**Background**

Glazing contractors and hire firms set heavy panes on building sites where a crane cannot reach. They need a battery-driven, walk-behind vacuum lifter for glass that one operator can drive, load and position. Hire machines change hands often, so faults must be safe and repairs simple.

The maker builds lifting equipment. It cuts, forms, machines, welds and paints in house, and has suppliers for castings, forgings, mouldings, gears, heat treatment, hydraulics and electrics.

**Goals**

- Carry 800 kg close to the machine and 400 kg at full reach, with the gripped face at least 1.7 m ahead of the front wheels' centre.
- Hold an upright 400 kg pane with its centre 3.3 m above the floor.
- Pick up and lay down panes of up to 400 kg flat on the floor.
- Turn the pane to any angle in its own plane, with its centre of mass up to 100 mm off the grip's centre.
- Swing it 40 degrees to each side, and move it 80 mm sideways without driving.
- Raise, lower and reach at 15 mm/s or slower for final fitting.
- Drive at 2.5 km/h or more.

**Constraints**

- Grip an upright pane with twice the rated load. No single leak or torn hose may drop it.
- Take panes from 1.7 x 1.2 m upward.
- Without a pane, pass a 1.2 m opening and stand on a 3.3 m hoist platform.
- Machine mass: 2,000 kg at most. It is craned between floors from one hook.
- Work on firm floors up to 2.5 degrees out of level, in dust and light rain.
- 24 V supply, 2.2 kW rated power, charged from 220 V.
- After a power failure, hold the load and allow it to be set down by hand.
- Volume: 150 machines a year.

---

**What 800 kg does to a narrow machine**

Tipping forward decides the layout. With the boom level and drawn in, the cup faces stand 1,003 mm ahead of the front axle, and the rear wheel is 1,550 mm behind it. An 800 kg pane takes 800 × 1,003 / 1,550 = 518 kg off the rear wheel. I estimate 973 kg there when empty, so about 455 kg remains. At full reach, 1,903 mm, the same pane would take off 982 kg and tip the machine. Hence 800 kg drawn in and 400 kg run out.

A fixed boom of full length would lose the 800 kg rating. Outriggers alone would stop the machine driving with a pane. I choose counterweights: eighteen 25 mm plates beside the mast and eleven at the tail, held in stacks by tie bars and long bolts.

**Three wheels and a leaning mast**

Two driven front wheels and one steered rear wheel all keep contact on an uneven floor; a fourth would lift. The axle tubes are clamped in carriers on two 40 mm bars, and a cylinder slides the body 50 mm to each side.

The boom pivot lies 1,370 mm behind the axle to keep the drawn-in load close. An upright mast there would foul the steered wheel. The 180 × 100 × 10 tube therefore leans back 17 degrees, with its foot ahead of the wheel.

For high work, two hinged arms put castors 1,095 mm from the centreline and 5 mm above the floor, where they catch a tilt.

**Lifting and reaching**

At level, 800 kg at 2.373 m from the pivot asks 18.6 kNm, and the boom and head add about 5. The 80 mm lift cylinder gives 100 kN at 200 bar. Its lever is 447 mm there, which makes 45 kNm. With the boom right up the lever is 334 mm and gives 33 kNm, while the pane asks 11.

The telescope is a 150 × 90 × 8 tube in a 180 × 120 × 8 tube, both S355. Run out, the pads are only 383 mm apart. The payload puts 400 × 9.81 × 2.085 = 8.2 kNm on the mouth, and the overhanging steel about 4. That is about 95 MPa in the inner tube and 32 kN on the tail pad. A 10 mm doubler backs the outer tube's top wall where this thrust is high, and a cap stiffens the inner tube's tail.

The 63/40 telescope cylinder is 2,065 mm long when out. Counted as rod throughout, it buckles at 61 kN. At 200 bar it would push 62 kN, so a 100 bar relief holds it to 31 kN.

**Pointing the pane**

One cylinder tilts the head through a rocker and two links, because a cylinder acting directly on the head's crank would reach a dead point at the ends of a 180 degree range. A level head asks about 5.3 kNm. The linkage gives at least 7.7 kNm wherever the head can be level. The margin is thinnest with the boom right up and the head about 45 degrees below level: 4.3 kNm against about 3.7.

Swing uses a self-locking worm gearbox on a 50 mm kingpin. The worst case is a pane lying level and swung right over: 800 × 9.81 × 0.398 × sin 45° = 2.2 kNm, or about 2.4 with the head, and 3.0 with the pane 100 mm off centre. A 150:1 gearmotor ahead of the worm would rate the drive at 2.5. At 225:1 it is rated at 2.5 × 1.5 = 3.75, and swings at 1.6 degrees/s. A 21 A limit keeps its peak at 3.8, below the gearbox's 4.

Rotation runs on a crossed roller bearing with a 96-tooth gear and a 17-tooth pinion. A pane 100 mm off centre asks 785 Nm, which is 139 Nm at a gearmotor rated at 200.

**Holding the glass**

Each cup seals on 292 mm. At 80 kPa and a friction of 0.5 it holds 2.68 kN in shear. Four cups would hold 1,090 kg, short of twice the load. Six hold 1,640 kg.

They are split into two circuits of three, each with its own pump, reservoir and hose. One circuit alone holds 820 kg. Check valves at the head shut the cups off from a hose torn between pump and head. The cups slide 8 mm on springs, so that all of them seat.

**Plate, tube and pins at 150 a year**

This volume does not repay casting patterns for a large frame. Structures are cut S355 plate and sawn tube, welded. Most pivot bores are finished in line after welding, because heat moves them. Working pins are 42CrMo4, most of them in lined bushes, and shims take up the scatter of tubes and plates. Boom pads are milled acetal on stainless shims. Covers are 2 mm DC01 sheet.

Cylinders, valves, power pack, transaxle, wheels, gearmotors, cups, pumps and batteries are bought, so a hire firm can replace them as units.

**Driving and power**

The wheels turn at 240 degrees/s on a 200 mm radius: 3.0 km/h. Rolling 2,800 kg takes about 550 N at 2% resistance, against 1,200 N rated. A 2.5 degree slope adds 1,200 N, which needs the 2,500 N peak and is for short ramps only. How long the motor can climb a whole floor at that slope has to be worked out from its short-time rating.

The power pack delivers 5 l/min at 200 bar, or 1.67 kW of oil power from 2.2 kW. A regulator goes down to 0.3 l/min.

**Lines across moving joints**

Hoses loop round the boom pivot, and most continue as pipes. Recoil hoses, a spiral cable and two loops of oil hose cross the telescope, a slack bow crosses the swing, and a rotary union allows endless rotation.

The rear axle is a load pin. Below 250 kg it stops raising and reaching; drawing in stays free.

**Assembly and service**

The chassis takes axle, steering, lift cylinder and electrics first, then boxes, weights and covers. The boom arrives as a unit with its pads and telescope cylinder, followed by the head and cup frame. The hood slides off forward. A split keeper lets the mouth pads come out with the inner boom in place.

**Check against the brief**

The model below lacks the twelve cups with their tail weight, the stronger tilt linkage, the gaiter and the cups' hand vent asked for here, and cannot be released without them.

- 800 kg near, 400 kg at reach: load test needed. Reach met, 1.90 m. With 400 kg run out I estimate 315 kg on the rear wheel, against the 250 kg trip.
- Upright pane at 3.3 m: met with both support arms out, 3.66 m. With them stowed, raising stops at a boom angle of 35 degrees at the latest, or 2.9 m.
- Flat on the floor: met for panes up to about 2.0 m from front to back; larger ones would meet the front wheels. A 10 mm pane needs the boom at least 730 mm out, and the largest needs it fully out. The 800 kg rating does not hold there, because it needs the boom drawn in. Whether larger panes must lie flat is a question for the buyer.
- Any angle, 100 mm off centre: met by the rotation drive. With 800 kg that far off centre, swing asks about 3.0 kNm in its worst pose, within its rated 3.75, and tilt has nothing to spare: with the boom right up and the head 50 degrees below level it gives about 4.0 kNm and is asked as much. Both are to be tested. For this load, and for the added cups too, tilt needs more leverage from its linkage, to be worked out; a larger cylinder does not fit between the head plates.
- Swing and side shift: met, 45 degrees and 100 mm in all. With the boom above 10 degrees, swinging more than 10 degrees needs both support arms out.
- Fine motion: met. With the flow turned right down and the boom run out, the pane rises at up to 10 mm/s and sinks at up to about 14. The telescope then runs out at 1.6 mm/s and draws in at 2.7.
- Speed: met on a level floor with the boom below 10 degrees, 3.0 km/h.
- Twice the load in grip: not shown for a centred pane, as the calculated 2.05 times rests on an assumed friction; friction on wet glass is to be tested. Missed with 800 kg 100 mm off centre: the worst cup then carries 1.55 of its 2.68 kN, a factor of 1.7. The twelve cups described below must mend both.
- Single failure: met at 400 kg if tests bear out the assumed friction; even 100 mm off centre, each cup of the circuit left carries at most 1.8 kN of its 2.68. Missed at 800 kg if a cup leaks or a hose between check valve and cups tears: the other circuit holds that weight just once in plain shear, and its three cups are centred 117 mm off the frame's middle, so the pane can slip. Where site rules ask twice the load of each circuit, the rating is 400 kg. Each circuit needs six cups centred on the frame, twelve in all, to hold 1,640 kg alone. Their places, within the smallest pane, have to be worked out. Off centre, both together then hold twice the load; one alone may fall short of twice, but holds well over once.
- Smallest pane: met; the cups cover 1,540 × 1,000 mm.
- Opening: met, 1,000 mm with the frame turned upright. Platform: met, 2.93 m.
- Mass: estimated 1,943 kg as drawn, to be weighed with the changes made.
- One hook: to be tested. The eye is on the boom, so the lift cylinder is pulled while the machine hangs, about 11 degrees nose-down by estimate. A single counterbalance valve would leave that pull to a hose. The cylinder's valve is therefore a double one, piped to the rod side, and holds if a hose tears.
- Floor slope: to be tested. I estimate tipping at 5.4 degrees forward in the worst permitted pose; a level switch acts at 3. Facing down a 2.5 degree floor with 400 kg run out, the rear wheel loses roughly another 50 kg. Nine tail plates would leave 227 kg there, below the 250 kg trip, and full reach would be missed. Eleven put 38 kg more on the wheel and leave about 265 kg, which is a thin margin. The added cups need more tail weight still; weight and cups together must stay within the 57 kg left of the mass limit.
- Supply and charging: met, with two 12 V batteries in series, a 2.2 kW power pack and a 220 V charger.
- Power failure: met for the axes; valves and worms hold, and a hand pump with valve overrides lowers the boom. How long the cups hold without their pumps is to be tested. Letting go by hand is missed: the head's valve shuts without power, so the cups need a hand vent beyond it.
- Dust and rain: missed. The hood's slot for the lift cylinder stays open. A rubber gaiter must close it, to keep rain off the mains charger. Its shape has to be worked out: it must follow the cylinder as that swings, seal round the mast's gusset, and be split so that the hood still slides off. The whole machine is then to be tested.
- Volume: not shown. The processes suit 150 a year, about three a week, but the shop hours for each machine have to be worked out.

design.py (build123d, millimetres) builds the pieces and their assembly, and ends with product, the parts list, where each made piece names the folder of its shop programs. Its other words: bodies: what moves as one, the first standing still; joins: how the copies of a body hold; joints: a tree, each at 0 in the pose drawn; stops: copies that meet at the end of a range; loops: pins that close a linkage; couples: gears, screws, belts and cables; rolls: how it runs on the floor; springs: their two ends; cables: drawn only; order: each copy with the way it comes from, and how far; show: about six seconds of the product at work; along: threaded on before the wire is fixed; yearly: how many are made in a year; spec: the ratings, loads, sizes and flows of such a product; drives: what moves each axis; tools: tool points with their payload. Part 1 of 6:

FILE: design.py
import math
from collections import namedtuple

from build123d import *


# Sizes are given on the machine: x forward from the front axle, y to its left, z up from the floor.

BOOM_ANGLE = 33
EXTENSION = 660
HEAD_TILT = -15  # against the boom
HEAD_SWING = 4
FRAME_SPIN = -30
STEER = -15

# Ranges
LIFT_RANGE = (-18, 60)
TELESCOPE_STROKE = 900
TILT_RANGE = (-120, 60)
SWING_RANGE = (-45, 45)
STEER_RANGE = (-90, 90)
TILLER_DROP = 60
SHIFT = 50  # to each side

# Plate, sheet and fits
HEAVY, THICK, STOUT, MEDIUM, LIGHT, THIN = 25, 20, 15, 12, 10, 6
SKIN = 2
PIN_PLAY = 0.05
END_PLAY, CLIP_PLAY = 0.3, 0.8
FORK_SHIM, PIN_SHIM, EYE_PLAY = 1, 2, 3  # the booms' forks scatter with their tubes: shims are picked to suit, and cylinder eyes float
CLEAR = {3: 3.4, 4: 4.5, 6: 6.6, 8: 9, 10: 11, 12: 13.5, 16: 17.5, 20: 22}
PITCH = {3: 0.5, 4: 0.7, 6: 1, 8: 1.25, 10: 1.5, 12: 1.75, 16: 2, 20: 2.5, 24: 3}
CIRCLIP = {16: (15.2, 1, 1.7), 25: (23.9, 1.2, 2.4), 28: (26.6, 1.5, 2.4), 30: (28.6, 1.5, 3.2), 35: (33, 1.5, 3.2), 40: (37.5, 1.75, 4)}  # DIN 471: groove, thickness, width
BUSH_SEAT = {16: 18, 25: 28, 30: 34, 35: 39, 40: 44, 50: 55}  # ISO 3547, H7
BUSH_FLANGE = 2
SHIM_D = {25: 35, 30: 42, 35: 45, 40: 50}  # DIN 988
PIN_HEAD, PIN_TIP = 4, 2.5
PIN_COLLAR, KEPT_COLLAR = 8, 13  # by so much a head is wider than its pin
PIN_KEEPER_OFF, PIN_NOTCH = 8, 10.5  # the head of a screw beside a working pin lies in a notch of its head, so that it turns in its bushes only
TUBE, TUBE_WALL = 50, 4  # square tube of the frame, tiller and support arms
SMALL_PIN = 16
SMALL_FORK = TUBE + 2 + 2 * END_PLAY  # between the lugs that take this tube and the flanges of its bushes
SMALL_GRIP = SMALL_FORK + 2 * LIGHT
SENSOR_D, SENSOR_PITCH, SENSOR_LONG = 12, 1, 36  # inductive, M12x1 to IEC 60947-5-2

# Chassis
BODY_HALF = 310
SIDE_T, FLOOR_T = 30, 45
INSIDE_HALF = BODY_HALF - SIDE_T
BODY_FRONT = -215
CLEARANCE = 150
SIDE_BOTTOM = 130
JIG_HOLES, JIG_HOLE = [(-910, 590), (-690, 320)], 8
FLOOR_TOP = SIDE_BOTTOM + FLOOR_T
FRONT_WALL_TOP = 440
DRAIN = 20
FRONT_WINDOW = (0, 320, 290, 170)  # y, z, width, height
PIVOT = (-1370, 1305)
PIVOT_PIN = 40
MAST_LEAN = 17
MAST_DEEP, MAST_WIDE, MAST_WALL = 180, 100, 10
MAST_ABOVE = 50
SLEEVE_D = 64
REAR_WALL_HIGH = 615
REAR_WINDOW = (155, 550, 140, 60)  # y, up the wall, width, height
GUSSET_TOP, GUSSET_NOSE = 960, (-1005, 775)
LIFT_FOOT = (-790, 240)
LIFT_PIN = 35
FOOT_LUG_IN, FOOT_LUG_HOLE = 52, 35.5
NOSE_IN = 160
NOSE_OUT = NOSE_IN + THICK
BUMPER_TOP, BUMPER_FACE = 262, 102
NOSE_LINE = [(BODY_FRONT + SKIN, 444), (-70, 444), (BUMPER_FACE, 339), (BUMPER_FACE, 232)]  # inside of the nose cover
NOSE_SCREWS = [(-185, 405), (-40, 370)]
BUMPER_SCREW = (135, 247)
BEAM_REAR, BEAM_BOTTOM, BEAM_TOP = -1620, 410, 590
BEAM_OUT = MAST_WIDE / 2 + THICK
DECK_HALF = 62

# Hood: an arc with bevelled sides
HOOD_R = 1650
HOOD_CENTRE = (-1150, -867)
HOOD_REAR = -1105
HOOD_HALF = 260
BEVEL_DROP, SKIRT_HIGH = 60, 24
HOOD_SLOT_END, HOOD_SLOT = -835, 124
HOOD_SCREW_X = (-1040, -790, -540, -290)
COVER_GAP, COVER_PAD = 2, (18, 3)  # hood and nose cover stand clear of the welded chassis, with a foam pad at each side screw
HOOD_IN, NOSE_COVER_IN = BODY_HALF + COVER_GAP, NOSE_OUT + COVER_GAP

# Counterweights
TIE_BARS = [(-1458, 505), (-1135, 505)]
TIE_BAR_D, TIE_BAR_HOLE, TIE_BAR_CAP = 30, 30.75, 50
WEIGHT_REAR, WEIGHT_TOP, WEIGHT_BOTTOM = -1515, 600, 410
WEIGHT_LEG = [(-1230, WEIGHT_BOTTOM), (-1160, 250)]
WEIGHTS_A_SIDE = 9
WEIGHT_OUT = BEAM_OUT + WEIGHTS_A_SIDE * HEAVY
TAIL_WEIGHT = (320, 260)
TAIL_WEIGHTS = 11
TAIL_BOLT_Y, TAIL_BOLT_Z = 35, 470

# Front axle
TYRE_D, TYRE_W, RIM_D, TREAD_BLOCKS = 400, 110, 203, 30
AXLE_Z = TYRE_D / 2
TRACK = 710
WHEEL_PCD, WHEEL_BOLTS, HUB_FACE, RIM_DISC = 100, 5, 350, 10
AXLE_SEAT = 60  # square
MOTOR_AT = (-105, 355)
GUIDE_BARS = [(45, 305), (-125, 195)]
GUIDE_D = 40
CARRIER_IN = 245
CARRIER_OUT = CARRIER_IN + THICK
SADDLE_BOLT_X = 47
SHIFT_AT = (-170, 268)

# Steering and tiller
STEER_X = -1550
REAR_WHEEL_D, REAR_HUB, REAR_AXLE = 250, 110, 25
KEEPER, LOAD_PIN_HEAD = 34, 30
CROWN_Z = 265
STEM_D, STEM_COLLAR, STEM_THREAD = 40, 60, 24
STEM_ROOT, STEM_RELIEF = 19.6, 5  # DIN 76
TAPER_OD, TAPER_T = 80, 19.75  # bearing 30208
TAPER_SEAT, CONE_SEAT, CONE_SEAT_LONG = TAPER_OD - 0.03, STEM_D + 0.02, 22  # press fits
LOWER_BEARING_Z, UPPER_BEARING_Z = 340, 640  # backs of the inner rings
STEER_TUBE_D, STEER_TUBE_BORE = 96, 70
LEVER_Z = 660
LEVER_TOP = LEVER_Z + HEAVY
STOP_BAR_D, STEER_STOP_LONG, STEER_STOP_IN, STEM_FLATS = 20, 50, 45, 32
TILLER_HINGE = (-305, 760)  # from the steering axis, so that a hand has room between the tiller and the raised boom's tail
TILLER_FOOT, TILLER_TOP = 60, 600  # below and above the hinge
TILLER_SCREWS = (TILLER_TOP - 20, TILLER_TOP - 55)
TILLER_CABLE_Z, TILLER_CABLE_HOLE = 90, 20
TILLER_BOW = [(20, 970), (-30, 1010), (-90, 990)]  # over the steering axis: slack in the cable, which the tiller takes up as it drops
TILLER_SENSOR_R = 66  # from the hinge, in mid range: it sees the tube between 10 and 50 degrees
TAB_REACH = 25
SPRING_FOOT = (-TUBE / 2 - LIGHT - TAB_REACH, -35)  # from the hinge
SPRING_TOP = (-TUBE / 2 - TAB_REACH, 205)

# Support arms
ARM_HINGE = (-400, 350)
ARM_Z = 175
ARM_LONG, ARM_WALL = 605, 6  # from hinge to hinge
ARM_PIN, ARM_BLOCK_HIGH, ARM_BLOCK_R, ARM_BLOCK_UP = 25, 80, 3, 7  # the hinge block's middle is so far above the arm's
ARM_FORK = ARM_BLOCK_HIGH + BUSH_SEAT[ARM_PIN] - ARM_PIN + 2 * END_PLAY
ARM_GRIP = ARM_FORK + 2 * LIGHT
LOCK_R, LOCK_PIN, LOCK_HOLE, LOCK_GRIP, ARM_LOCK_GRIP = 42, 12, 12.5, 73, 105
STOP_OFF = (TUBE + STOP_BAR_D) / 2
ARM_STOP = (STOP_OFF, 30)
ARM_CAM, ARM_SENSOR_AT, SENSOR_PROUD = (12, 24), (ARM_HINGE[0], 198), 1  # the cam comes within 2 mm of the sensor when the arm is right out
CASTOR_STOPS = [(45, STOP_OFF), (-STOP_OFF, -45)]
CASTOR_H, CASTOR_D, CASTOR_TRAIL, CASTOR_HOLES = 155, 125, 38, (80, 60)
CASTOR_AT = (-15, 140)  # middle of the castor's plate from its hinge, stowed

# Boxes on the mast
BOX_X, BOX_Z = -1245, 810
BOX_LONG, BOX_HIGH, BOX_DEEP, BOX_T, BOX_LIP = 276, 295, 206, 3, 28
SEAL_T, SEAL_GAP, SEAL_WIDE = 3, 2, 14  # foam between shell and cover
COVER_DEEP = BOX_DEEP + SEAL_GAP
HOLDER_SCREWS = [(140, 190), (175, 190)]  # in the cover's end: out from the mast, up
BOX_MOUNT_Z, BOX_MOUNT_X = (850, 1065), 45
COVER_SCREWS = (220, BOX_HIGH - 16 * 2)
CLINCH_HOLE, BOX_GROMMET = 8.7, 20
PENDANT_AT = (-45, 110)
STOP_AT, PANEL_HOLE = (-65, 80), 22.3  # along the box, out from the mast
MAIN_SWITCH_AT = (-65, 155)
ALARM_AT = (5, 80)
SWITCH_BOX_WAYS, VALVE_BOX_WAYS = [(68, 84), (68, 44), (108, 44), (108, 84), (28, 44)], [(30 * k - 112, 42) for k in range(4)]  # glands and grommets in the top
GLAND_D, GLAND_HOLE = 16, 16.2  # M16x1.5
ENTRY_AT, ENTRY_HOLE = (0, 80), (190, 60)  # in the switch box's floor
ENTRIES = {"supply +": (-80, 68, 6), "supply -": (-52, 68, 6), "pump 1": (-26, 68, 6), "pump 2": (0, 68, 6), "contactor": (26, 68, 5), "start": (52, 68, 5), "bank": (78, 68, 9),
           "vacuum 1": (-60, 92, 10), "overload": (-26, 92, 5), "wrist +": (14, 92, 7), "wrist -": (40, 92, 7), "vacuum 2": (78, 92, 10),
           "right arm": (-80, 92, 4), "left arm": (-43, 92, 4), "level": (-6, 92, 5), "traction": (59, 92, 5)}  # x, y, diameter
GAUGES_AT = [(25, 150), (90, 150)]
GAUGE_D = 52
SOCKETS = {"supply": (-66, 80), "pump 1": (-34, 80), "pump 2": (-17, 80), "vacuum 1": (14, 80), "vacuum 2": (61, 80), "bank": (58, 14), "overload": (14, 14),
           "cell": (38, 62), "level": (-66, -56), "right arm": (-48, -56), "left arm": (-30, -56), "boom": (10, -56), "traction": (44, -56), "coils": (66, -56),
           "stop": (-66, -80), "alarm": (-48, -80), "wrist": (-24, -80), "pendant": (17, -80), "pendant valves": (61, -80)}  # on the relay board
BOARD_SIZE, BOARD_T, BOARD_HOLES, BOARD_AT, STANDOFF, STANDOFF_D = (180, 190), 1.6, (170, 180), (-41, 150), 12, 4.2
BOARD_POSTS = [(-8, 90), (-8, -90), (-8, 14), (-85, -36), (85, -36), (-12, -44)]
CELL_AT, CELL_HOLES = (0, 155), 36  # on the switch box's floor
DRIVER, DRIVER_AT, DRIVER_HOLES = (72, 104, 42), (90, 150), (56, 118)
VACUUM_VALVES_AT = [(-70, 150), (70, 150)]
VACUUM_VALVE_HOLES = 70
BANK_AT, BANK_HOLES = (0, 115), (190, 80)

# Under the hood
BATTERY = (407, 174, 215)
BATTERY_AT = (-677, 188)
BATTERY_STOP, BATTERY_PLAY = (15, 300), 2  # a square bar on the floor, inboard of each battery
SHELF_TONGUE, SHELF_SHOULDER = 36, -128  # only a tongue of the shelf passes between the posts
SHELF_BOLTS = BATTERY[0] + 24
TANK_D, TANK_WALL, TANK_LONG, TANK_AT = 76, 3, 280, (30, 44)
PUMP_AT, PUMP_HOLES = (0, -42), 150
PACK_AT, PACK_HOLES = (-370, -18), 82
LEVEL_SWITCH_X = -505
CHARGER_AT, CHARGER_HOLES = (185, 390), (150, 160)
CONTROLLER_AT, CONTROLLER_HOLES = (-190, 335), (140, 120)
FUSE_AT, CONTACTOR_AT, SMALL_UNIT_HOLES = (-228, 455), (-130, 455), 70
INLET_AT, EARTH_AT = (252, 520), (205, 498)
ISOLATOR_AT, ISOLATOR_HOLE, ISOLATOR_HOLES = (-800, 600), 56, (60, 60)  # through the left side plate

# Boom, from its pivot: x along it, z above; the inner boom is given drawn in
BOOM_AXIS = 200
OUTER_HIGH, OUTER_WIDE, BOOM_WALL = 180, 120, 8
OUTER_REAR, MOUTH = -160, 1250
BOOM_TOP, BOOM_BOTTOM = BOOM_AXIS + OUTER_HIGH / 2, BOOM_AXIS - OUTER_HIGH / 2
BOOM_GRIP = OUTER_WIDE + 2 * MEDIUM
LIFT_EYE = (455, -35)
TELESCOPE_FOOT, TELESCOPE_EYE, TELESCOPE_PIN = (150, 45), (1315, 45), 25
COLLAR_REAR, COLLAR_FRONT, STRAP_WIDE = 1110, MOUTH + 12, 20
DOUBLER_REAR, DOUBLER_WIDE = 405, 104
EYE_X, EYE_HIGH = 385, 115
PAD_ROOM, PAD_SHIM, PAD_X = 6.7, 1, 1188
MOUTH_PAD, PAD_LUG = (2 * (MOUTH - PAD_X), 58), (COLLAR_FRONT - MOUTH - 0.2, 44, 7)  # inside the tube; the lug ahead of its end
KEEPER_HALF, KEEPER_SCREW_Z = OUTER_HIGH / 2 + THICK, (45, 88)  # from the boom's axis
KEEPER_RELIEF = (40, 10)  # half width and depth of the hollow that the tilt cylinder sinks into
TAIL_PAD_X, TAIL_PAD, TAIL_PAD_SPIGOT, SPIGOT_PITCH, SPIGOT_PLAY = -95, (80, 58, 8), 20, 48, 0.3
SEAM_WIDE, SEAM_DEEP, SEAM_R = 24, 2.5, 7  # a groove in each pad straddles the weld bead inside the outer tube, on whichever face it lies
PIPE_D, PIPE_WALL, PIPE_LONG, PIPE_FROM, PIPE_Z, CLAMP_X = 10, 1.5, 830, (200, 145), 235, (255, 920)  # the two pipes are staggered, so that a spanner turns each union
PIPE_OFF, PIPE_PITCH, CLAMP_SIZE, CLAMP_COVER = 13.5, 20, (30, 36), 3  # DIN 3015-3, group 1
CLIP_X, CLIP_Z = (250, 600, 950), 264
INNER_HIGH, INNER_WIDE = 150, 90
INNER_REAR, INNER_FRONT, INNER_MITRE = -140, 1420, 30
TAIL_DRAIN, TAIL_DRAIN_Z = 12, -55  # vent and drain in the inner boom's tail cap
HEAD_GRIP = INNER_WIDE + 2 * MEDIUM
TILT_AT, TILT_PIN = (1770, 85), 40
ROCKER_AT, ROCKER_LONG = (1555, 85), 305
TILT_FOOT, LINK_PIN = (850, 392), 30
LINK_LONG, LINK_BOW, LINK_HALF, LINK_IN, LINK_SPACER_D = 340, 50, 36, 13.5, 35
CRANK_R, CRANK_ANGLE = 125, 69
ROCKER_IN = 29
LINK_GRIP = 2 * (ROCKER_IN + LIGHT)
COIL_FROM, COIL_TO, COIL_OFF, COIL_D = (1232, 150), (1490, 85), 36, 56
COIL_HOSE, HOSE_TURNS, HOSE_PITCH, COIL_CABLE, CABLE_TURNS = 8, 10, 16, 12, 16  # each vacuum circuit has a hose of its own, and the two are coiled together
ANGLE_SWITCH_AT = (1000, 160)  # on the left wall

# Wrist, from the tilt pin
WRIST_BACK, WRIST_HALF, SWING_GAP = 80, 43, 87
SWING_X, KINGPIN_D, KINGPIN_TOP, KINGPIN_HEX, HEX_PLAY = 205, 50, 172, 41, 0.15
SWING_DRIVE_D, SWING_DRIVE_HIGH, SWING_DRIVE_FLAT = 210, 85, 82
SWING_PCD, SWING_SCREWS, SWING_BOLT, SWING_TAP = 165, 4, 20, 28  # ISO 5211 F16
HUB_D, CROSS_PIN, CROSS_PIN_Z = 80, 16, 18
WEB_IN, SWING_STOP_R, SWING_OVERRUN = 35, 58, 3
PLATE_X = 185  # from the kingpin
RING_BORE, RING_OD, RING_W, RING_PITCH, RING_PCI, RING_PCO, RING_SCREWS = 115, 240, 28, 178, 139, 217, 12
RING_Z, RING_SEAT_D, RING_LEAD = THICK - 3, RING_OD + 0.1, 0.3  # the ring's milled seat, from the back of the bearing plate
MODULE, GEAR_TEETH, PINION_TEETH, GEAR_W, BACKLASH = 3, 96, 17, 25, 0.2
GEAR_BOSS, GEAR_THICK, GEAR_PILOT, GEAR_BORE = 166, 36, 80, 64
UNION_D, UNION_LUG, UNION_PCD, UNION_FLANGE = 44, (12, 8), 96, 6
PINION_DROP = MODULE * (GEAR_TEETH + PINION_TEETH) / 2
PINION_BORE, PINION_HUB, PINION_HUB_LONG = 25, 42, 16
GEARBOX_HOLES, GEARBOX_PILOT = (76, 76), 80
HOLDING_VALVE, HOLDING_VALVE_Y = (50, 40, 60), 130  # behind the bearing plate
SWING_BOW_X, SWING_BOW_Y, SWING_BOW_Z = (-5, 80), 140, 120  # from the kingpin: slack in the cables and hoses to the knuckle

# Cup frame: x along the ladder, z toward the pane
CUP_D, CUP_LIP, CUP_HIGH, CUP_PITCH = 300, 292, 38, (620, 700)  # the lip seals from this diameter outward
CUP_PORT = (-60, -55)
RAIL_Y, RUNG_X, ARM_REACH = 165, (160, 450), 460
RUNG_HOLE, RUNG_HOLE_Y = 14, 40
VENT = 6
SOCKET, SOCKET_LONG, SOCKET_EYE = 60, 70, 18
SOCKET_PLAY = SOCKET - 2 * TUBE_WALL - TUBE
FRAME_MID = MEDIUM + TUBE / 2
STEM, STEM_LONG = 20, 90  # ISO 7379
STEM_BUSH_D, STEM_BUSH_FLANGE, STEM_BORE = 28, 36, STEM + 0.1  # the bore closes in when it is pressed
STEM_GROOVE_Z = TUBE + CLIP_PLAY  # from the flange: a retaining ring ahead of the arm holds the bush when the cup bottoms on it
STEM_SEAT_D, STEM_LEAD_IN = STEM_BUSH_D + 0.07, 0.4  # the pressed seat starts with a chamfer at the groove
CUP_SPRING_D, CUP_SPRING_WIRE, CUP_SPRING_FITTED, CUP_SPRING_FREE = 40, 3.5, 32, 46
CUP_TRAVEL = 8
CUP_Z = MEDIUM + TUBE + CUP_SPRING_FITTED
MANIFOLD_Y, MANIFOLD_HOLES = 108, 36
PANE, PANE_AT = (1640, 1220, 10), (-35, -40)

# Hydraulic cylinders: seat is the bore of the eyes; neck, base, piston and gland are lengths along the rod
Ram = namedtuple("Ram", "bore rod tube stroke closed seat eye foot_w eye_w neck base piston gland")
LIFT_RAM = Ram(80, 45, 92, 580, 905, BUSH_SEAT[LIFT_PIN], 60, 2 * FOOT_LUG_IN - EYE_PLAY, OUTER_WIDE - EYE_PLAY, 35, 25, 55, 60)
TELESCOPE_RAM = Ram(63, 40, 73, TELESCOPE_STROKE, TELESCOPE_EYE[0] - TELESCOPE_FOOT[0], TELESCOPE_PIN + PIN_PLAY, 50, OUTER_WIDE - EYE_PLAY, INNER_WIDE - EYE_PLAY, 26, 19, 40, 45)
TILT_RAM = Ram(75, 35, 85, 370, 542, BUSH_SEAT[LINK_PIN], 60, INNER_WIDE - EYE_PLAY, 2 * LINK_IN - 1, 28, 18, 40, 44)
SHIFT_RAM = Ram(40, 25, 50, 2 * SHIFT, NOSE_IN + CARRIER_IN - SHIFT, 0, 0, 0, 0, 0, 36, 34, 40)
LIFT_BUSH_LONG, TILT_BUSH_LONG = 30, 25


def sin(a):
    return math.sin(math.radians(a))


def cos(a):
    return math.cos(math.radians(a))


def polar(r, a, about=(0, 0)):
    return about[0] + r * cos(a), about[1] + r * sin(a)


def heading(a, b):
    return math.degrees(math.atan2(b[1] - a[1], b[0] - a[0]))


def mast_x(z, ahead=0):
    """Where a line that runs with the mast, so far ahead of its axis, is at height z."""
    return PIVOT[0] + ((PIVOT[1] - z) * sin(MAST_LEAN) + ahead) / cos(MAST_LEAN)


def hood_angle(x):
    return math.degrees(math.asin((x - HOOD_CENTRE[0]) / HOOD_R))


HOOD_MID = (hood_angle(HOOD_REAR) + hood_angle(BODY_FRONT)) / 2


def on_hood(x, drop=0):
    """The point at x of the hood's arc, sunk by drop square to its middle."""
    cx, cz = polar(-drop, 90 - HOOD_MID, HOOD_CENTRE)
    return x, cz + math.sqrt(HOOD_R**2 - (x - cx) ** 2)


def lift_eye(angle):
    return polar(math.hypot(*LIFT_EYE), angle + heading((0, 0), LIFT_EYE), PIVOT)


def linkage(tilt):
    """The link's pins on the rocker and on the wrist."""
    crank = polar(CRANK_R, CRANK_ANGLE + tilt, TILT_AT)
    span = math.dist(ROCKER_AT, crank)
    spread = math.degrees(math.acos((ROCKER_LONG**2 + span**2 - LINK_LONG**2) / (2 * ROCKER_LONG * span)))
    return polar(ROCKER_LONG, heading(ROCKER_AT, crank) + spread, ROCKER_AT), crank


def keeper_at(name):
    at, size, turn = KEPT[name]
    return polar(size / 2 + PIN_KEEPER_OFF, turn, at)


MAST_FOOT = (PIVOT[1] - FLOOR_TOP) / cos(MAST_LEAN)  # along its axis, below the pivot
WALL_FOOT = MAST_FOOT + MAST_DEEP / 2 * sin(MAST_LEAN) / cos(MAST_LEAN)
HOOD_SCREWS_AT = [on_hood(x, BEVEL_DROP + 13) for x in HOOD_SCREW_X]
BOX_MOUNTS = [(mast_x(z) + s * BOX_MOUNT_X, z) for z in BOX_MOUNT_Z for s in (-1, 1)]
ROCKER_TOP, CRANK_AT = linkage(HEAD_TILT)
CRANK = polar(CRANK_R, CRANK_ANGLE)
KEPT = {"lift foot": (LIFT_FOOT, LIFT_PIN, 0), "lift eye": (LIFT_EYE, LIFT_PIN, 30), "pivot": ((0, 0), PIVOT_PIN, 180), "tilt foot": (TILT_FOOT, LINK_PIN, 0), "rocker": (ROCKER_AT, LINK_PIN, 0),
        "tilt": (TILT_AT, TILT_PIN, 150), "rocker top": ((ROCKER_LONG, 0), LINK_PIN, 180), "crank": (CRANK, LINK_PIN, 270)}  # place in the plate, pin, and the way to its keeper
LIFT_OUT = math.dist(LIFT_FOOT, lift_eye(BOOM_ANGLE)) - LIFT_RAM.closed
TILT_OUT = math.dist(TILT_FOOT, ROCKER_TOP) - TILT_RAM.closed
TILLER_BAR = polar(STOP_OFF, TILLER_DROP, polar(TILLER_FOOT - 10, TILLER_DROP - 90, TILLER_HINGE))  # the lowered tiller's foot meets it
TILLER_SENSOR_AT = polar(TILLER_SENSOR_R, 90 + TILLER_DROP / 2, TILLER_HINGE)
SPRING_LONG = math.dist(SPRING_FOOT, SPRING_TOP)
SIDES = (-1, 1)  # right, left
UP, DOWN = (Align.CENTER, Align.CENTER, Align.MIN), (Align.CENTER, Align.CENTER, Align.MAX)


# Places: local z points the way that is named

def to_x(x, y, z, way=1):
    return Pos(x, y, z) * Rot(0, 90 * way, 0)


def to_y(x, y, z, way=1):
    return Pos(x, y, z) * Rot(-90 * way, 0, 0)


def to_z(x, y, z, way=1):
    return Pos(x, y, z) * Rot(90 - 90 * way, 0, 0)


def across(x, y=0, z=0):
    """Stands a plate across the machine, from x forward."""
    return Pos(x, y, z) * Plane.YZ.location


def upright(y, thick):
    """Stands a plate along the machine, with its middle at y."""
    return to_y(0, y + thick / 2, 0, -1)


def pair(inside, thick):
    return [upright(s * (inside + thick / 2), thick) for s in SIDES]


def aimed(a, b):
    """At a, with x toward b; both are seen from the side."""
    return Pos(a[0], 0, a[1]) * Rot(0, -heading(a, b), 0)


def grid(dx, dy, about=(0, 0)):
    return [(about[0] + i * dx / 2, about[1] + j * dy / 2) for i in (SIDES if dx else (0,)) for j in (SIDES if dy else (0,))]


def ring(pcd, count, start=0, about=(0, 0)):
    return [polar(pcd / 2, start + 360 * k / count, about) for k in range(count)]


# Sketches and features

def outline(*corners):
    """A polygon; a corner (x, y, r) is rounded."""
    runs = []
    for k, corner in enumerate(corners):
        p, a, b = (Vector(*q[:2]) for q in (corner, corners[k - 1], corners[(k + 1) % len(corners)]))
        if len(corner) == 2:
            runs.append([p])
            continue
        u, v = (a - p).normalized(), (b - p).normalized()
        half, r = u.get_angle(v) / 2, corner[2]
        runs.append([p + u * r * cos(half) / sin(half), p + (u + v).normalized() * (r / sin(half) - r), p + v * r * cos(half) / sin(half)])
    return closed(runs)


def belt(*circles):
    """The outline that runs anticlockwise round circles (x, y, r); r is 0 at a sharp corner and negative in a hollow."""
    normals = [heading(a, b) - math.degrees(math.acos((a[2] - b[2]) / math.dist(a[:2], b[:2]))) for a, b in zip(circles, circles[1:] + circles[:1])]
    runs = []
    for (x, y, r), start, end in zip(circles, normals[-1:] + normals, normals):
        wrap = (end - start) % 360 if r > 0 else -((start - end) % 360)
        runs.append([Vector(*polar(r, start + wrap * f, (x, y))) for f in ((0, 0.5, 1) if r else (0,))])
    return closed(runs)


def closed(runs):
    """A face from corners (one point) and arcs (three points), joined by straights."""
    edges = []
    for run, following in zip(runs, runs[1:] + runs[:1]):
        run, following = [Vector(p) for p in run], Vector(following[0])
        if len(run) == 3:
            edges.append(Edge.make_three_point_arc(*run))
        if (run[-1] - following).length > 1e-6:
            edges.append(Edge.make_line(run[-1], following))
    face = Face(Wire(edges))
    return face if face.normal_at().Z > 0 else -face


def panel(w, h, r=0, about=(0, 0)):
    return outline(*[(about[0] + i * w / 2, about[1] + j * h / 2, r)[:3 if r else 2] for i, j in ((-1, -1), (1, -1), (1, 1), (-1, 1))])


def hexagon(flats):
    return outline(*ring(flats / cos(30), 6))


def folded(line, thick, radius):
    """The section of a sheet whose inner face follows a line that turns clockwise."""
    ways = [heading(a, b) for a, b in zip(line, line[1:])]
    inner = [line[0], *[(*p, radius) for p in line[1:-1]], line[-1]]
    turns = [(a - b) % 360 for a, b in zip(ways, ways[1:])]
    outer = [polar(thick, ways[0] + 90, line[0]), *[(*polar(thick / cos(t / 2), a + 90 - t / 2, p), radius + thick) for p, a, t in zip(line[1:-1], ways, turns)], polar(thick, ways[-1] + 90, line[-1])]
    return outline(*inner, *outer[::-1])


def tube_section(w, h, wall):
    """A hollow section to EN 10219."""
    return Face(panel(w, h, 2 * wall).outer_wire(), [panel(w - 2 * wall, h - 2 * wall, wall).outer_wire()])


def turned(*profile):
    """Half the section of a turned piece, from points (diameter, z), for a revolve about z."""
    return Plane.XZ * outline(*[(p[0] / 2, *p[1:]) for p in profile])


def keyed_bore(d, w, deep):
    """A bore with a keyway along x."""
    edge = math.sqrt(d * d - w * w) / 2
    return closed([[(edge, w / 2), (-d / 2, 0), (edge, -w / 2)], [(d / 2 + deep, -w / 2)], [(d / 2 + deep, w / 2)]])


def involute_gear(teeth, root_fillet):
    """Involute teeth of 20 degrees, one of them centred on x."""
    pitch = MODULE * teeth / 2
    base, root, tip = pitch * cos(20), pitch - 1.25 * MODULE, pitch + MODULE
    roll = lambda r: math.degrees(math.sqrt(r * r - base * base) / base - math.acos(base / r))
    half = lambda r: math.degrees((math.pi * MODULE / 2 - BACKLASH) / (2 * pitch)) + roll(pitch) - roll(max(r, base))
    knee, spread, runs = root + root_fillet, math.degrees(0.7 * root_fillet / root), []
    low, belly = max(base, knee), root + root_fillet / 4
    side = [[(root, half(root) + spread), (belly, half(belly) + 0.3 * spread), (knee, half(knee))], [(r, half(r)) for r in (low, (low + tip) / 2, tip)]]
    for k in range(teeth):
        a = 360 * k / teeth
        runs += [[polar(r, a - off) for r, off in arc] for arc in side] + [[polar(r, a + off) for r, off in arc[::-1]] for arc in side[::-1]]
    return closed(runs)


def holes(d, places):
    """Through holes; a tapped one is drawn at its thread's diameter."""
    with Locations(*places):
        Hole(d / 2)


def bores(d, deep, places):
    """Holes of a set depth, each from its place along -z."""
    with Locations(*places):
        Cylinder(d / 2, deep, align=DOWN, mode=Mode.SUBTRACT)


def blind_taps(d, deep, places):
    core, bottom = d - PITCH[d], deep + 3 * PITCH[d]
    for place in places:
        section = place * turned((0, 0), (d, 0), (d, -deep), (core, -deep), (core, -bottom), (0, -bottom - 0.18 * core))
        revolve(section, axis=Axis(place.position, Plane(place).z_dir), mode=Mode.SUBTRACT)


def windows(*faces):
    extrude(list(faces), amount=2 * HEAVY, dir=(0, 0, 1), mode=Mode.SUBTRACT)


# Chassis weldment

def make_floor_plate():
    rear, tongue = mast_x(FLOOR_TOP, MAST_DEEP / 2) - 10, mast_x(FLOOR_TOP, -MAST_DEEP / 2) - 15
    with BuildPart() as plate:
        extrude(outline((BODY_FRONT, -INSIDE_HALF), (BODY_FRONT, INSIDE_HALF), (rear, INSIDE_HALF), (rear, 130, 20), (tongue, BEAM_OUT, 15), (tongue, -BEAM_OUT, 15), (rear, -130, 20), (rear, -INSIDE_HALF)), amount=FLOOR_T)
        holes(10, grid(SHELF_BOLTS, 2 * BATTERY_AT[1], (BATTERY_AT[0], 0)))
        holes(CLEAR[10], grid(PACK_HOLES, 0, PACK_AT))
        blind_taps(6, 14, [Pos(x, y, FLOOR_T) for x, y in grid(0, SMALL_UNIT_HOLES, (LEVEL_SWITCH_X, 0))])
        holes(DRAIN, [(mast_x(FLOOR_TOP), 0), (-560, 0)])
    return plate.part


def make_side_plate():
    ahead, top = MAST_DEEP / 2 - 10, BEVEL_DROP + 2
    rear = mast_x(on_hood(HOOD_REAR, top)[1], ahead)
    with BuildPart() as plate:
        extrude(closed([[(mast_x(SIDE_BOTTOM, ahead), SIDE_BOTTOM)], [(BODY_FRONT, SIDE_BOTTOM)], [on_hood(x, top) for x in (BODY_FRONT, (BODY_FRONT + rear) / 2, rear)]]), amount=SIDE_T)
        holes(6, HOOD_SCREWS_AT)
        holes(JIG_HOLE, JIG_HOLES)  # for the pins of the welding jig
        holes(SENSOR_D, [ARM_SENSOR_AT])
    return plate.part


def make_left_side_plate():
    with BuildPart() as plate:
        add(make_side_plate())
        holes(ISOLATOR_HOLE, [ISOLATOR_AT])
        holes(6, grid(*ISOLATOR_HOLES, ISOLATOR_AT))
    return plate.part


def make_front_wall():
    y, z, w, h = FRONT_WINDOW
    with BuildPart() as plate:
        extrude(outline((-INSIDE_HALF, FLOOR_TOP), (INSIDE_HALF, FLOOR_TOP), (INSIDE_HALF, FRONT_WALL_TOP - 25), (INSIDE_HALF - 25, FRONT_WALL_TOP), (25 - INSIDE_HALF, FRONT_WALL_TOP), (-INSIDE_HALF, FRONT_WALL_TOP - 25)), amount=HEAVY)
        windows(panel(w, h, 20, (y, z)))
    return plate.part


def make_rear_wall():
    y, z, w, h = REAR_WINDOW
    with BuildPart() as plate:
        extrude(outline((-INSIDE_HALF, 0), (INSIDE_HALF, 0), (INSIDE_HALF, REAR_WALL_HIGH - 35), (INSIDE_HALF - 30, REAR_WALL_HIGH), (30 - INSIDE_HALF, REAR_WALL_HIGH), (-INSIDE_HALF, REAR_WALL_HIGH - 35)), amount=HEAVY)
        windows(*[panel(w, h, 20, (s * y, z)) for s in SIDES])
        holes(6, [*WALL_UNIT_HOLES, EARTH_AT])
        holes(INLET_D, [INLET_AT])  # M24x1.5
    return plate.part


def on_mast(x, z):
    return polar(math.dist(PIVOT, (x, z)), heading(PIVOT, (x, z)) - MAST_LEAN)


def make_mast():
    with BuildPart() as tube:
        extrude(Plane.XY.offset(MAST_ABOVE) * tube_section(MAST_DEEP, MAST_WIDE, MAST_WALL), amount=-MAST_ABOVE - MAST_FOOT - MAST_DEEP)
        split(bisect_by=Plane((0, 0, -MAST_FOOT), z_dir=(sin(MAST_LEAN), 0, cos(MAST_LEAN))))
        holes(SLEEVE_D, [to_y(0, 0, 0)])
        holes(TIE_BAR_HOLE, [to_y(x, 0, z) for x, z in [on_mast(*TIE_BARS[1])]])
        holes(8, [to_y(x, 0, z) for x, z in (on_mast(*p) for p in BOX_MOUNTS)])
    return tube.part


def make_mast_cap():
    with BuildPart() as plate:
        extrude(panel(MAST_DEEP - MAST_WALL, MAST_WIDE - MAST_WALL, 12), amount=THIN)
    return plate.part


def sleeve(d, long, bore):
    """A sleeve about z = 0 with a lead-in at each end."""
    half = long / 2
    with BuildPart() as part:
        revolve(turned((bore, 1 - half), (bore + 2, -half), (d - 2, -half), (d, 1 - half), (d, half - 1), (d - 2, half), (bore + 2, half), (bore, half - 1)), axis=Axis.Z)
    return part.part


PIVOT_SLEEVE_LONG = OUTER_WIDE - 2 * (BUSH_FLANGE + FORK_SHIM + END_PLAY)
HEAD_SLEEVE_LONG = INNER_WIDE - 2 * (BUSH_FLANGE + FORK_SHIM + END_PLAY)


def make_pivot_sleeve():
    return sleeve(SLEEVE_D, PIVOT_SLEEVE_LONG, BUSH_SEAT[PIVOT_PIN])


def make_mast_gusset():
    front, top = MAST_DEEP / 2, FLOOR_TOP + REAR_WALL_HIGH * cos(MAST_LEAN)
    step = (mast_x(top, front), top)
    with BuildPart() as plate:
        extrude(outline((mast_x(GUSSET_TOP, front), GUSSET_TOP), step, polar(HEAVY, MAST_LEAN, step), (mast_x(600, front + HEAVY), 600), (mast_x(600, front + HEAVY) + 15, 605), (*GUSSET_NOSE, 20), (mast_x(GUSSET_TOP, front) + 12, GUSSET_TOP + 4)), amount=THICK)
    return plate.part


def make_cylinder_lug():
    ahead = MAST_DEEP / 2 + HEAVY
    with BuildPart() as plate:
        extrude(outline((mast_x(FLOOR_TOP, ahead) + 15, FLOOR_TOP), (-600, FLOOR_TOP), (-600, FLOOR_TOP + 30), (LIFT_FOOT[0] + 40, LIFT_FOOT[1] + 65, 60), (mast_x(400, ahead), 400), (mast_x(FLOOR_TOP + 15, ahead), FLOOR_TOP + 15)), amount=THICK)
        holes(FOOT_LUG_HOLE, [LIFT_FOOT])
        holes(6, [keeper_at("lift foot")])
    return plate.part


def nose_cheek(shift_hole):
    slot, (_, top), (knee, _), (_, brow) = AXLE_SEAT / 2 + 12, *NOSE_LINE[:3]
    with BuildPart() as plate:
        extrude(outline((BODY_FRONT, CLEARANCE), (-slot, CLEARANCE), (-slot, AXLE_Z + slot, 20), (slot, AXLE_Z + slot, 20), (slot, CLEARANCE + 20), (BUMPER_FACE - 20, CLEARANCE), (BUMPER_FACE, CLEARANCE),
                        (BUMPER_FACE, brow - 3, 10), (knee, top - 4, 10), (BODY_FRONT, top - 4)), amount=THICK)
        holes(BUSH_SEAT[GUIDE_D], GUIDE_BARS)
        holes(shift_hole, [SHIFT_AT])
        holes(6, NOSE_SCREWS)
    return plate.part


def make_left_nose_cheek():
    return nose_cheek(CLEAR[16])


def make_right_nose_cheek():
    return nose_cheek(SHIFT_RAM.tube + 4)


def make_bumper():
    with BuildPart() as plate:
        extrude(outline((-NOSE_IN, CLEARANCE), (NOSE_IN, CLEARANCE), (NOSE_IN, BUMPER_TOP), (50, BUMPER_TOP), (50, 208, 10), (-50, 208, 10), (-50, BUMPER_TOP), (-NOSE_IN, BUMPER_TOP)), amount=LIGHT)
        holes(6, grid(2 * BUMPER_SCREW[0], 0, (0, BUMPER_SCREW[1])))
    return plate.part


def make_beam_plate():
    front, knee = MAST_DEEP / 2, 270
    with BuildPart() as plate:
        extrude(outline((BEAM_REAR, BEAM_BOTTOM), (-1290, BEAM_BOTTOM, 60), (-1150, knee, 30), (mast_x(knee, front), knee), (mast_x(BEAM_TOP, front), BEAM_TOP), (BEAM_REAR, BEAM_TOP)), amount=THICK)
        holes(TIE_BAR_HOLE, TIE_BARS)
    return plate.part


def make_deck():
    front = mast_x(BEAM_TOP + MEDIUM, -MAST_DEEP / 2)
    with BuildPart() as plate:
        extrude(outline((BEAM_REAR, -DECK_HALF), (STEER_X + 30, -DECK_HALF - 6), (STEER_X + 60, -DECK_HALF), (front, -DECK_HALF), (front, DECK_HALF), (STEER_X + 60, DECK_HALF), (STEER_X + 30, DECK_HALF + 6), (BEAM_REAR, DECK_HALF)), amount=MEDIUM)
        holes(STEER_TUBE_D + 0.2, [(STEER_X, 0)])
    return plate.part


def make_sole_plate():
    with BuildPart() as plate:
        extrude(panel(2 * (STEER_X - BEAM_REAR), 2 * DECK_HALF, 6), amount=MEDIUM)
        holes(STEER_TUBE_D + 0.2, [(0, 0)])
    return plate.part


def make_tail_plate():
    with BuildPart() as plate:
        extrude(panel(2 * BEAM_OUT + 30, TAIL_WEIGHT[1], 10), amount=THICK)
        holes(16, grid(2 * TAIL_BOLT_Y, 0))
    return plate.part


def make_steering_tube():
    low, high = LOWER_BEARING_Z + 2, UPPER_BEARING_Z + 2
    under, over = LOWER_BEARING_Z + TAPER_T, UPPER_BEARING_Z - TAPER_T
    with BuildPart() as tube:
        revolve(turned((TAPER_OD + 2, low), (STEER_TUBE_D - 2, low), (STEER_TUBE_D, low + 1), (STEER_TUBE_D, high - 1), (STEER_TUBE_D - 2, high), (TAPER_OD + 2, high), (TAPER_SEAT, high - 1), (TAPER_SEAT, over),
                       (STEER_TUBE_BORE, over), (STEER_TUBE_BORE, under), (TAPER_SEAT, under), (TAPER_SEAT, low + 1)), axis=Axis.Z)
    return tube.part


def make_steering_stop():
    near, foot = STEER_X + SMALL_FORK / 2, BEAM_TOP + MEDIUM
    with BuildPart() as plate:
        extrude(outline((near, foot), (near + STEER_STOP_LONG, foot), (near + STEER_STOP_LONG / 2, LEVER_TOP, 6), (near, LEVER_TOP)), amount=STOUT)
    return plate.part


def make_arm_lug():
    """About the support arm's hinge, with y outward."""
    root = BODY_HALF - ARM_HINGE[1]
    with BuildPart() as plate:
        extrude(belt((-LOCK_R - 30, root, 0), (LOCK_R + 20, root, 0), (*ARM_STOP, 15), (0, LOCK_R, 17), (-LOCK_R, 0, 20)), amount=LIGHT)
        holes(ARM_PIN, [(0, 0)])
        holes(LOCK_HOLE, [(-LOCK_R, 0), (0, LOCK_R)])
    return plate.part


def stop_bar(long):
    with BuildPart() as bar:
        Cylinder(STOP_BAR_D / 2, long)
    return bar.part


def make_stop_bar():
    return stop_bar(SMALL_FORK)


def make_arm_stop():
    return stop_bar(ARM_FORK)


# Hood and nose cover

def make_hood_top():
    angles = [90 - a for a in (hood_angle(HOOD_REAR), HOOD_MID, hood_angle(BODY_FRONT))]
    slot = hood_angle(HOOD_SLOT_END)
    x, z = polar(HOOD_R, 90 - slot, HOOD_CENTRE)
    with BuildPart() as sheet:
        extrude(Plane.XZ * closed([[polar(HOOD_R, a, HOOD_CENTRE) for a in angles], [polar(HOOD_R + SKIN, a, HOOD_CENTRE) for a in angles[::-1]]]), amount=HOOD_HALF, both=True)
        extrude(Pos(x, 0, z) * Rot(0, slot, 0) * panel(800, HOOD_SLOT, HOOD_SLOT / 2, (HOOD_SLOT / 2 - 400, 0)), amount=80, both=True, mode=Mode.SUBTRACT)  # for the lift cylinder
    return sheet.part


BEVEL_SLOPE = math.degrees(math.atan2(BEVEL_DROP, HOOD_IN - HOOD_HALF))
HOOD_SPAN = HOOD_MID - hood_angle(HOOD_REAR)
BEVEL_SAG = HOOD_R * (1 - cos(HOOD_SPAN)) * cos(BEVEL_SLOPE)
BEVEL_R = ((HOOD_R * sin(HOOD_SPAN)) ** 2 + BEVEL_SAG**2) / (2 * BEVEL_SAG)  # rolled so that its edge follows the hood's arc


def bevel_plane(side):
    """At the middle of the bevel's upper edge: x along that edge, z out of the sheet."""
    x, z = polar(HOOD_R, 90 - HOOD_MID, HOOD_CENTRE)
    return Plane(Pos(x, side * HOOD_HALF, z) * Rot(0, HOOD_MID, 0) * Rot(-side * BEVEL_SLOPE, 0, 0))


def hood_bevel(side):
    plane, reach = bevel_plane(side), 15
    arc = Edge.make_three_point_arc(*[plane.from_local_coords((BEVEL_R * sin(a), -200, BEVEL_R * (cos(a) - 1))) for a in (-reach, 0, reach)])
    room = Solid.make_box(BODY_FRONT - HOOD_REAR, HOOD_IN - HOOD_HALF, 1000, Plane((HOOD_REAR, min(side * HOOD_HALF, side * HOOD_IN), 0)))
    strip = Face.extrude(arc, plane.y_dir * 400).intersect(room).faces()[0]
    with BuildPart() as sheet:
        thicken(strip, amount=SKIN if strip.normal_at().Z > 0 else -SKIN)
    return sheet.part


def make_left_hood_bevel():
    return hood_bevel(1)


def make_right_hood_bevel():
    return hood_bevel(-1)


def make_hood_skirt():
    along = (HOOD_REAR, (HOOD_REAR + BODY_FRONT) / 2, BODY_FRONT)
    with BuildPart() as sheet:
        extrude(closed([[on_hood(x, BEVEL_DROP + 0.25) for x in along], [on_hood(x, BEVEL_DROP + SKIRT_HIGH) for x in along[::-1]]]), amount=SKIN)
        holes(CLEAR[6], HOOD_SCREWS_AT)
    return sheet.part


def make_hood_front():
    top, knee, foot = (on_hood(BODY_FRONT, drop)[1] for drop in (0.05, BEVEL_DROP + 0.6, BEVEL_DROP + SKIRT_HIGH))
    half = [(NOSE_COVER_IN + 4, NOSE_LINE[0][1] - 3), (NOSE_COVER_IN + 4, foot), (HOOD_IN + SKIN, foot), (HOOD_IN + SKIN, knee), (HOOD_IN, knee), (HOOD_HALF, top)]
    with BuildPart() as sheet:
        extrude(outline(*half, *[(-y, z) for y, z in half[::-1]]), amount=SKIN)
    return sheet.part


def make_nose_top():
    with BuildPart() as sheet:
        extrude(Plane.XZ * folded(NOSE_LINE, SKIN, SKIN), amount=NOSE_COVER_IN, both=True)
        bores(CLEAR[6], 2 * SKIN, [to_x(NOSE_LINE[-1][0] + SKIN, s * BUMPER_SCREW[0], BUMPER_SCREW[1]) for s in SIDES])
    return sheet.part


def make_nose_side():
    low, (bar, high), (ram, level) = NOSE_LINE[-1][1], GUIDE_BARS[0], SHIFT_AT
    edge = [(x + SKIN * (k > 1), z + SKIN * (k < 2), *(2 * SKIN,) * (k in (1, 2))) for k, (x, z) in enumerate(NOSE_LINE)]
    notch = lambda x, z, r: [(x + r, low), (x + r, z + r, r), (x - r, z + r, r), (x - r, low)]
    with BuildPart() as sheet:
        extrude(outline(*edge, *notch(bar, high, 24), *notch(ram, level, 28), (NOSE_LINE[0][0], low)), amount=SKIN)
        holes(CLEAR[6], NOSE_SCREWS)
    return sheet.part


# Counterweights

def make_side_weight():
    ahead, toe = MAST_DEEP / 2 - 16, WEIGHT_LEG[1][1]
    with BuildPart() as plate:
        extrude(outline((WEIGHT_REAR, WEIGHT_BOTTOM, 10), (*WEIGHT_LEG[0], 30), (*WEIGHT_LEG[1], 20), (mast_x(toe, ahead), toe, 10), (mast_x(WEIGHT_TOP, ahead), WEIGHT_TOP, 10), (WEIGHT_REAR, WEIGHT_TOP, 10)), amount=HEAVY)
        holes(TIE_BAR_HOLE, TIE_BARS)
    return plate.part


def make_tail_weight():
    with BuildPart() as plate:
        extrude(panel(*TAIL_WEIGHT, 20), amount=HEAVY)
        holes(CLEAR[16], grid(2 * TAIL_BOLT_Y, 0))
        windows(panel(120, 32, 16, (0, 80)))  # handhold
    return plate.part


BAR_TAP = 32


def tapped_bar(d, long):
    half = long / 2
    with BuildPart() as bar:
        revolve(turned((0, -half), (d - 2, -half), (d, 1 - half), (d, half - 1), (d - 2, half), (0, half)), axis=Axis.Z)
        blind_taps(16, BAR_TAP, [to_z(0, 0, s * half, s) for s in SIDES])
    return bar.part


def make_tie_bar_cap():
    with BuildPart() as plate:
        Cylinder(TIE_BAR_CAP / 2, LIGHT, align=UP)
        Hole(CLEAR[16] / 2)
    return plate.part


def make_tie_bar():
    return tapped_bar(TIE_BAR_D, 2 * WEIGHT_OUT - 2)


# Front axle carrier

def make_guide_bar():
    return tapped_bar(GUIDE_D - PIN_PLAY, 2 * CARRIER_OUT)


SADDLE_Z = AXLE_Z - AXLE_SEAT / 2
SADDLE_HALF, SADDLE_TAP = SADDLE_BOLT_X + 17, 26

def make_axle_carrier():
    seat, leg = AXLE_SEAT / 2 + 0.1, SADDLE_Z + 0.5
    with BuildPart() as plate:
        extrude(belt((SADDLE_HALF, leg, 0), (*GUIDE_BARS[0], 38), (*SHIFT_AT, 28), (*GUIDE_BARS[1], 38), (-SADDLE_HALF - 12, leg, 0), (-seat, leg, 0), (-seat, AXLE_Z + AXLE_SEAT / 2, 0), (seat, AXLE_Z + AXLE_SEAT / 2, 0), (seat, leg, 0)), amount=THICK)
        holes(GUIDE_D, GUIDE_BARS)
        holes(CLEAR[12], [SHIFT_AT])
        blind_taps(10, SADDLE_TAP, [to_y(s * SADDLE_BOLT_X, leg, THICK / 2, -1) for s in SIDES])
    return plate.part


def make_saddle_cap():
    with BuildPart() as plate:
        extrude(panel(2 * SADDLE_HALF + 6, 40, 6), amount=STOUT)
        holes(CLEAR[10], grid(2 * SADDLE_BOLT_X, 0))
    return plate.part


# Steering, about its axis

CROWN_HALF = 55


def make_fork_crown():
    with BuildPart() as plate:
        extrude(panel(2 * CROWN_HALF + 16, REAR_HUB + 2 * MEDIUM + 20, 10), amount=THICK)
        holes(STEM_D + 0.2, [(0, 0)])
    return plate.part


def make_fork_leg():
    with BuildPart() as plate:
        extrude(belt((0, REAR_WHEEL_D / 2, 34), (CROWN_HALF, CROWN_Z, 0), (-CROWN_HALF, CROWN_Z, 0)), amount=MEDIUM)
        holes(REAR_AXLE, [(0, REAR_WHEEL_D / 2)])
        holes(6, [(0, REAR_WHEEL_D / 2 + KEEPER)])
    return plate.part


FLATS_FROM, STEM_SHOULDER, STEM_TOP = LEVER_Z - 3, LEVER_TOP - 2, LEVER_TOP + 38


def make_steering_stem():
    d, seat = STEM_D - PIN_PLAY, LOWER_BEARING_Z + CONE_SEAT_LONG
    with BuildPart() as stem:
        revolve(turned((0, CROWN_Z + 4), (STEM_D, CROWN_Z + 4), (STEM_D, CROWN_Z + THICK), (STEM_COLLAR, CROWN_Z + THICK), (STEM_COLLAR, LOWER_BEARING_Z - 5), (STEM_COLLAR - 10, LOWER_BEARING_Z), (CONE_SEAT, LOWER_BEARING_Z),
                       (CONE_SEAT, seat), (d, seat), (d, STEM_SHOULDER - 1), (d - 2, STEM_SHOULDER), (STEM_ROOT, STEM_SHOULDER), (STEM_ROOT, STEM_SHOULDER + STEM_RELIEF), (STEM_THREAD, STEM_SHOULDER + STEM_RELIEF), (STEM_THREAD, STEM_TOP - 2), (STEM_THREAD - 4, STEM_TOP), (0, STEM_TOP)), axis=Axis.Z)
        extrude([Pos(0, 0, FLATS_FROM) * panel(STEM_D, STEM_D, 0, at) for at in grid(0, STEM_FLATS - PIN_PLAY + STEM_D)], amount=STEM_TOP - FLATS_FROM, mode=Mode.SUBTRACT)
    return stem.part


def make_dust_cap():
    rim = UPPER_BEARING_Z + 3
    with BuildPart() as cap:
        revolve(turned((STEM_D + 0.2, UPPER_BEARING_Z), (50, UPPER_BEARING_Z), (50, rim), (STEER_TUBE_D, rim), (STEER_TUBE_D, rim + 5), (60, LEVER_Z), (STEM_D + 0.2, LEVER_Z)), axis=Axis.Z)
    return cap.part


LEVER_REAR = TILLER_HINGE[0] - TUBE / 2 - LIGHT - 10


def make_steering_lever():
    half = SMALL_FORK / 2
    with BuildPart() as plate:
        extrude(panel(-LEVER_REAR, SMALL_FORK, 0, (LEVER_REAR / 2, 0)), amount=HEAVY)
        Cylinder(half + 10, HEAVY, align=UP)
        windows(panel(STEM_D, STEM_FLATS))
    return plate.part


def make_tiller_lug():
    with BuildPart() as plate:
        extrude(belt((LEVER_REAR + 4, LEVER_Z + 8, 0), (TILLER_HINGE[0] + 95, LEVER_Z + 8, 0), (TILLER_HINGE[0] + 95, LEVER_TOP + 6, 0), (*TILLER_BAR, 16), (*TILLER_SENSOR_AT, 16), (LEVER_REAR - 6, TILLER_HINGE[1], -10)), amount=LIGHT)
        holes(SMALL_PIN, [TILLER_HINGE])
        holes(SENSOR_D, [TILLER_SENSOR_AT])
    return plate.part


def make_tiller_stop():
    """Its face stops the tiller upright."""
    high = TILLER_HINGE[1] - LEVER_TOP - 18
    with BuildPart() as plate:
        extrude(panel(SMALL_FORK, high, 0, (0, high / 2)), amount=LIGHT)
    return plate.part


def make_spring_tab():
    with BuildPart() as plate:
        extrude(belt((0, 0, 11), (TAB_REACH, -14, 0), (TAB_REACH, 14, 0)), amount=LIGHT)
        holes(6, [(0, 0)])
    return plate.part


def square_tube(start, end, size=TUBE, wall=TUBE_WALL):
    """Along z."""
    return Plane.XY.offset(start) * tube_section(size, size, wall), end - start


def make_tiller_arm():
    with BuildPart() as tube:
        extrude(*square_tube(-TILLER_FOOT, TILLER_TOP))
        holes(BUSH_SEAT[SMALL_PIN], [to_y(0, 0, 0)])
        bores(CLEAR[8], 2 * TUBE_WALL, [to_x(TUBE / 2, 0, z) for z in TILLER_SCREWS])
        bores(TILLER_CABLE_HOLE, 2 * TUBE_WALL, [to_x(TUBE / 2, 0, TILLER_CABLE_Z)])
    return tube.part


# Support arms

def make_hinge_block():
    with BuildPart() as bar:
        extrude(panel(TUBE, TUBE, ARM_BLOCK_R), amount=ARM_BLOCK_HIGH / 2, both=True)
        holes(BUSH_SEAT[ARM_PIN], [(0, 0)])
    return bar.part


def make_arm_cam():
    return square_bar(*ARM_CAM)


def make_support_arm():
    """Along z, rearward from its hinge, which lies along x."""
    with BuildPart() as tube:
        extrude(*square_tube(TUBE / 2, ARM_LONG + 30, wall=ARM_WALL))
        holes(BUSH_SEAT[SMALL_PIN], [to_y(0, 0, ARM_LONG)])
        holes(LOCK_HOLE, [to_x(0, 0, LOCK_R), to_y(0, 0, ARM_LONG - LOCK_R)])
    return tube.part


def make_castor_cheek():
    back, top = CASTOR_AT[0] + LIGHT, CASTOR_AT[1] + 45
    with BuildPart() as plate:
        extrude(belt((*CASTOR_STOPS[1], 15), (0, -LOCK_R, 18), (LOCK_R, 0, 18), (*CASTOR_STOPS[0], 15), (back + 22, top, 0), (back, top, 0), (back, CASTOR_AT[1] - 55, 0)), amount=LIGHT)
        holes(SMALL_PIN, [(0, 0)])
        holes(LOCK_HOLE, [(LOCK_R, 0), (0, -LOCK_R)])
    return plate.part


def make_castor_pad():
    with BuildPart() as plate:
        extrude(panel(CASTOR_HOLES[1] + 26, CASTOR_HOLES[0] + 26, 6), amount=LIGHT)
        holes(8, grid(*CASTOR_HOLES[::-1]))
    return plate.part
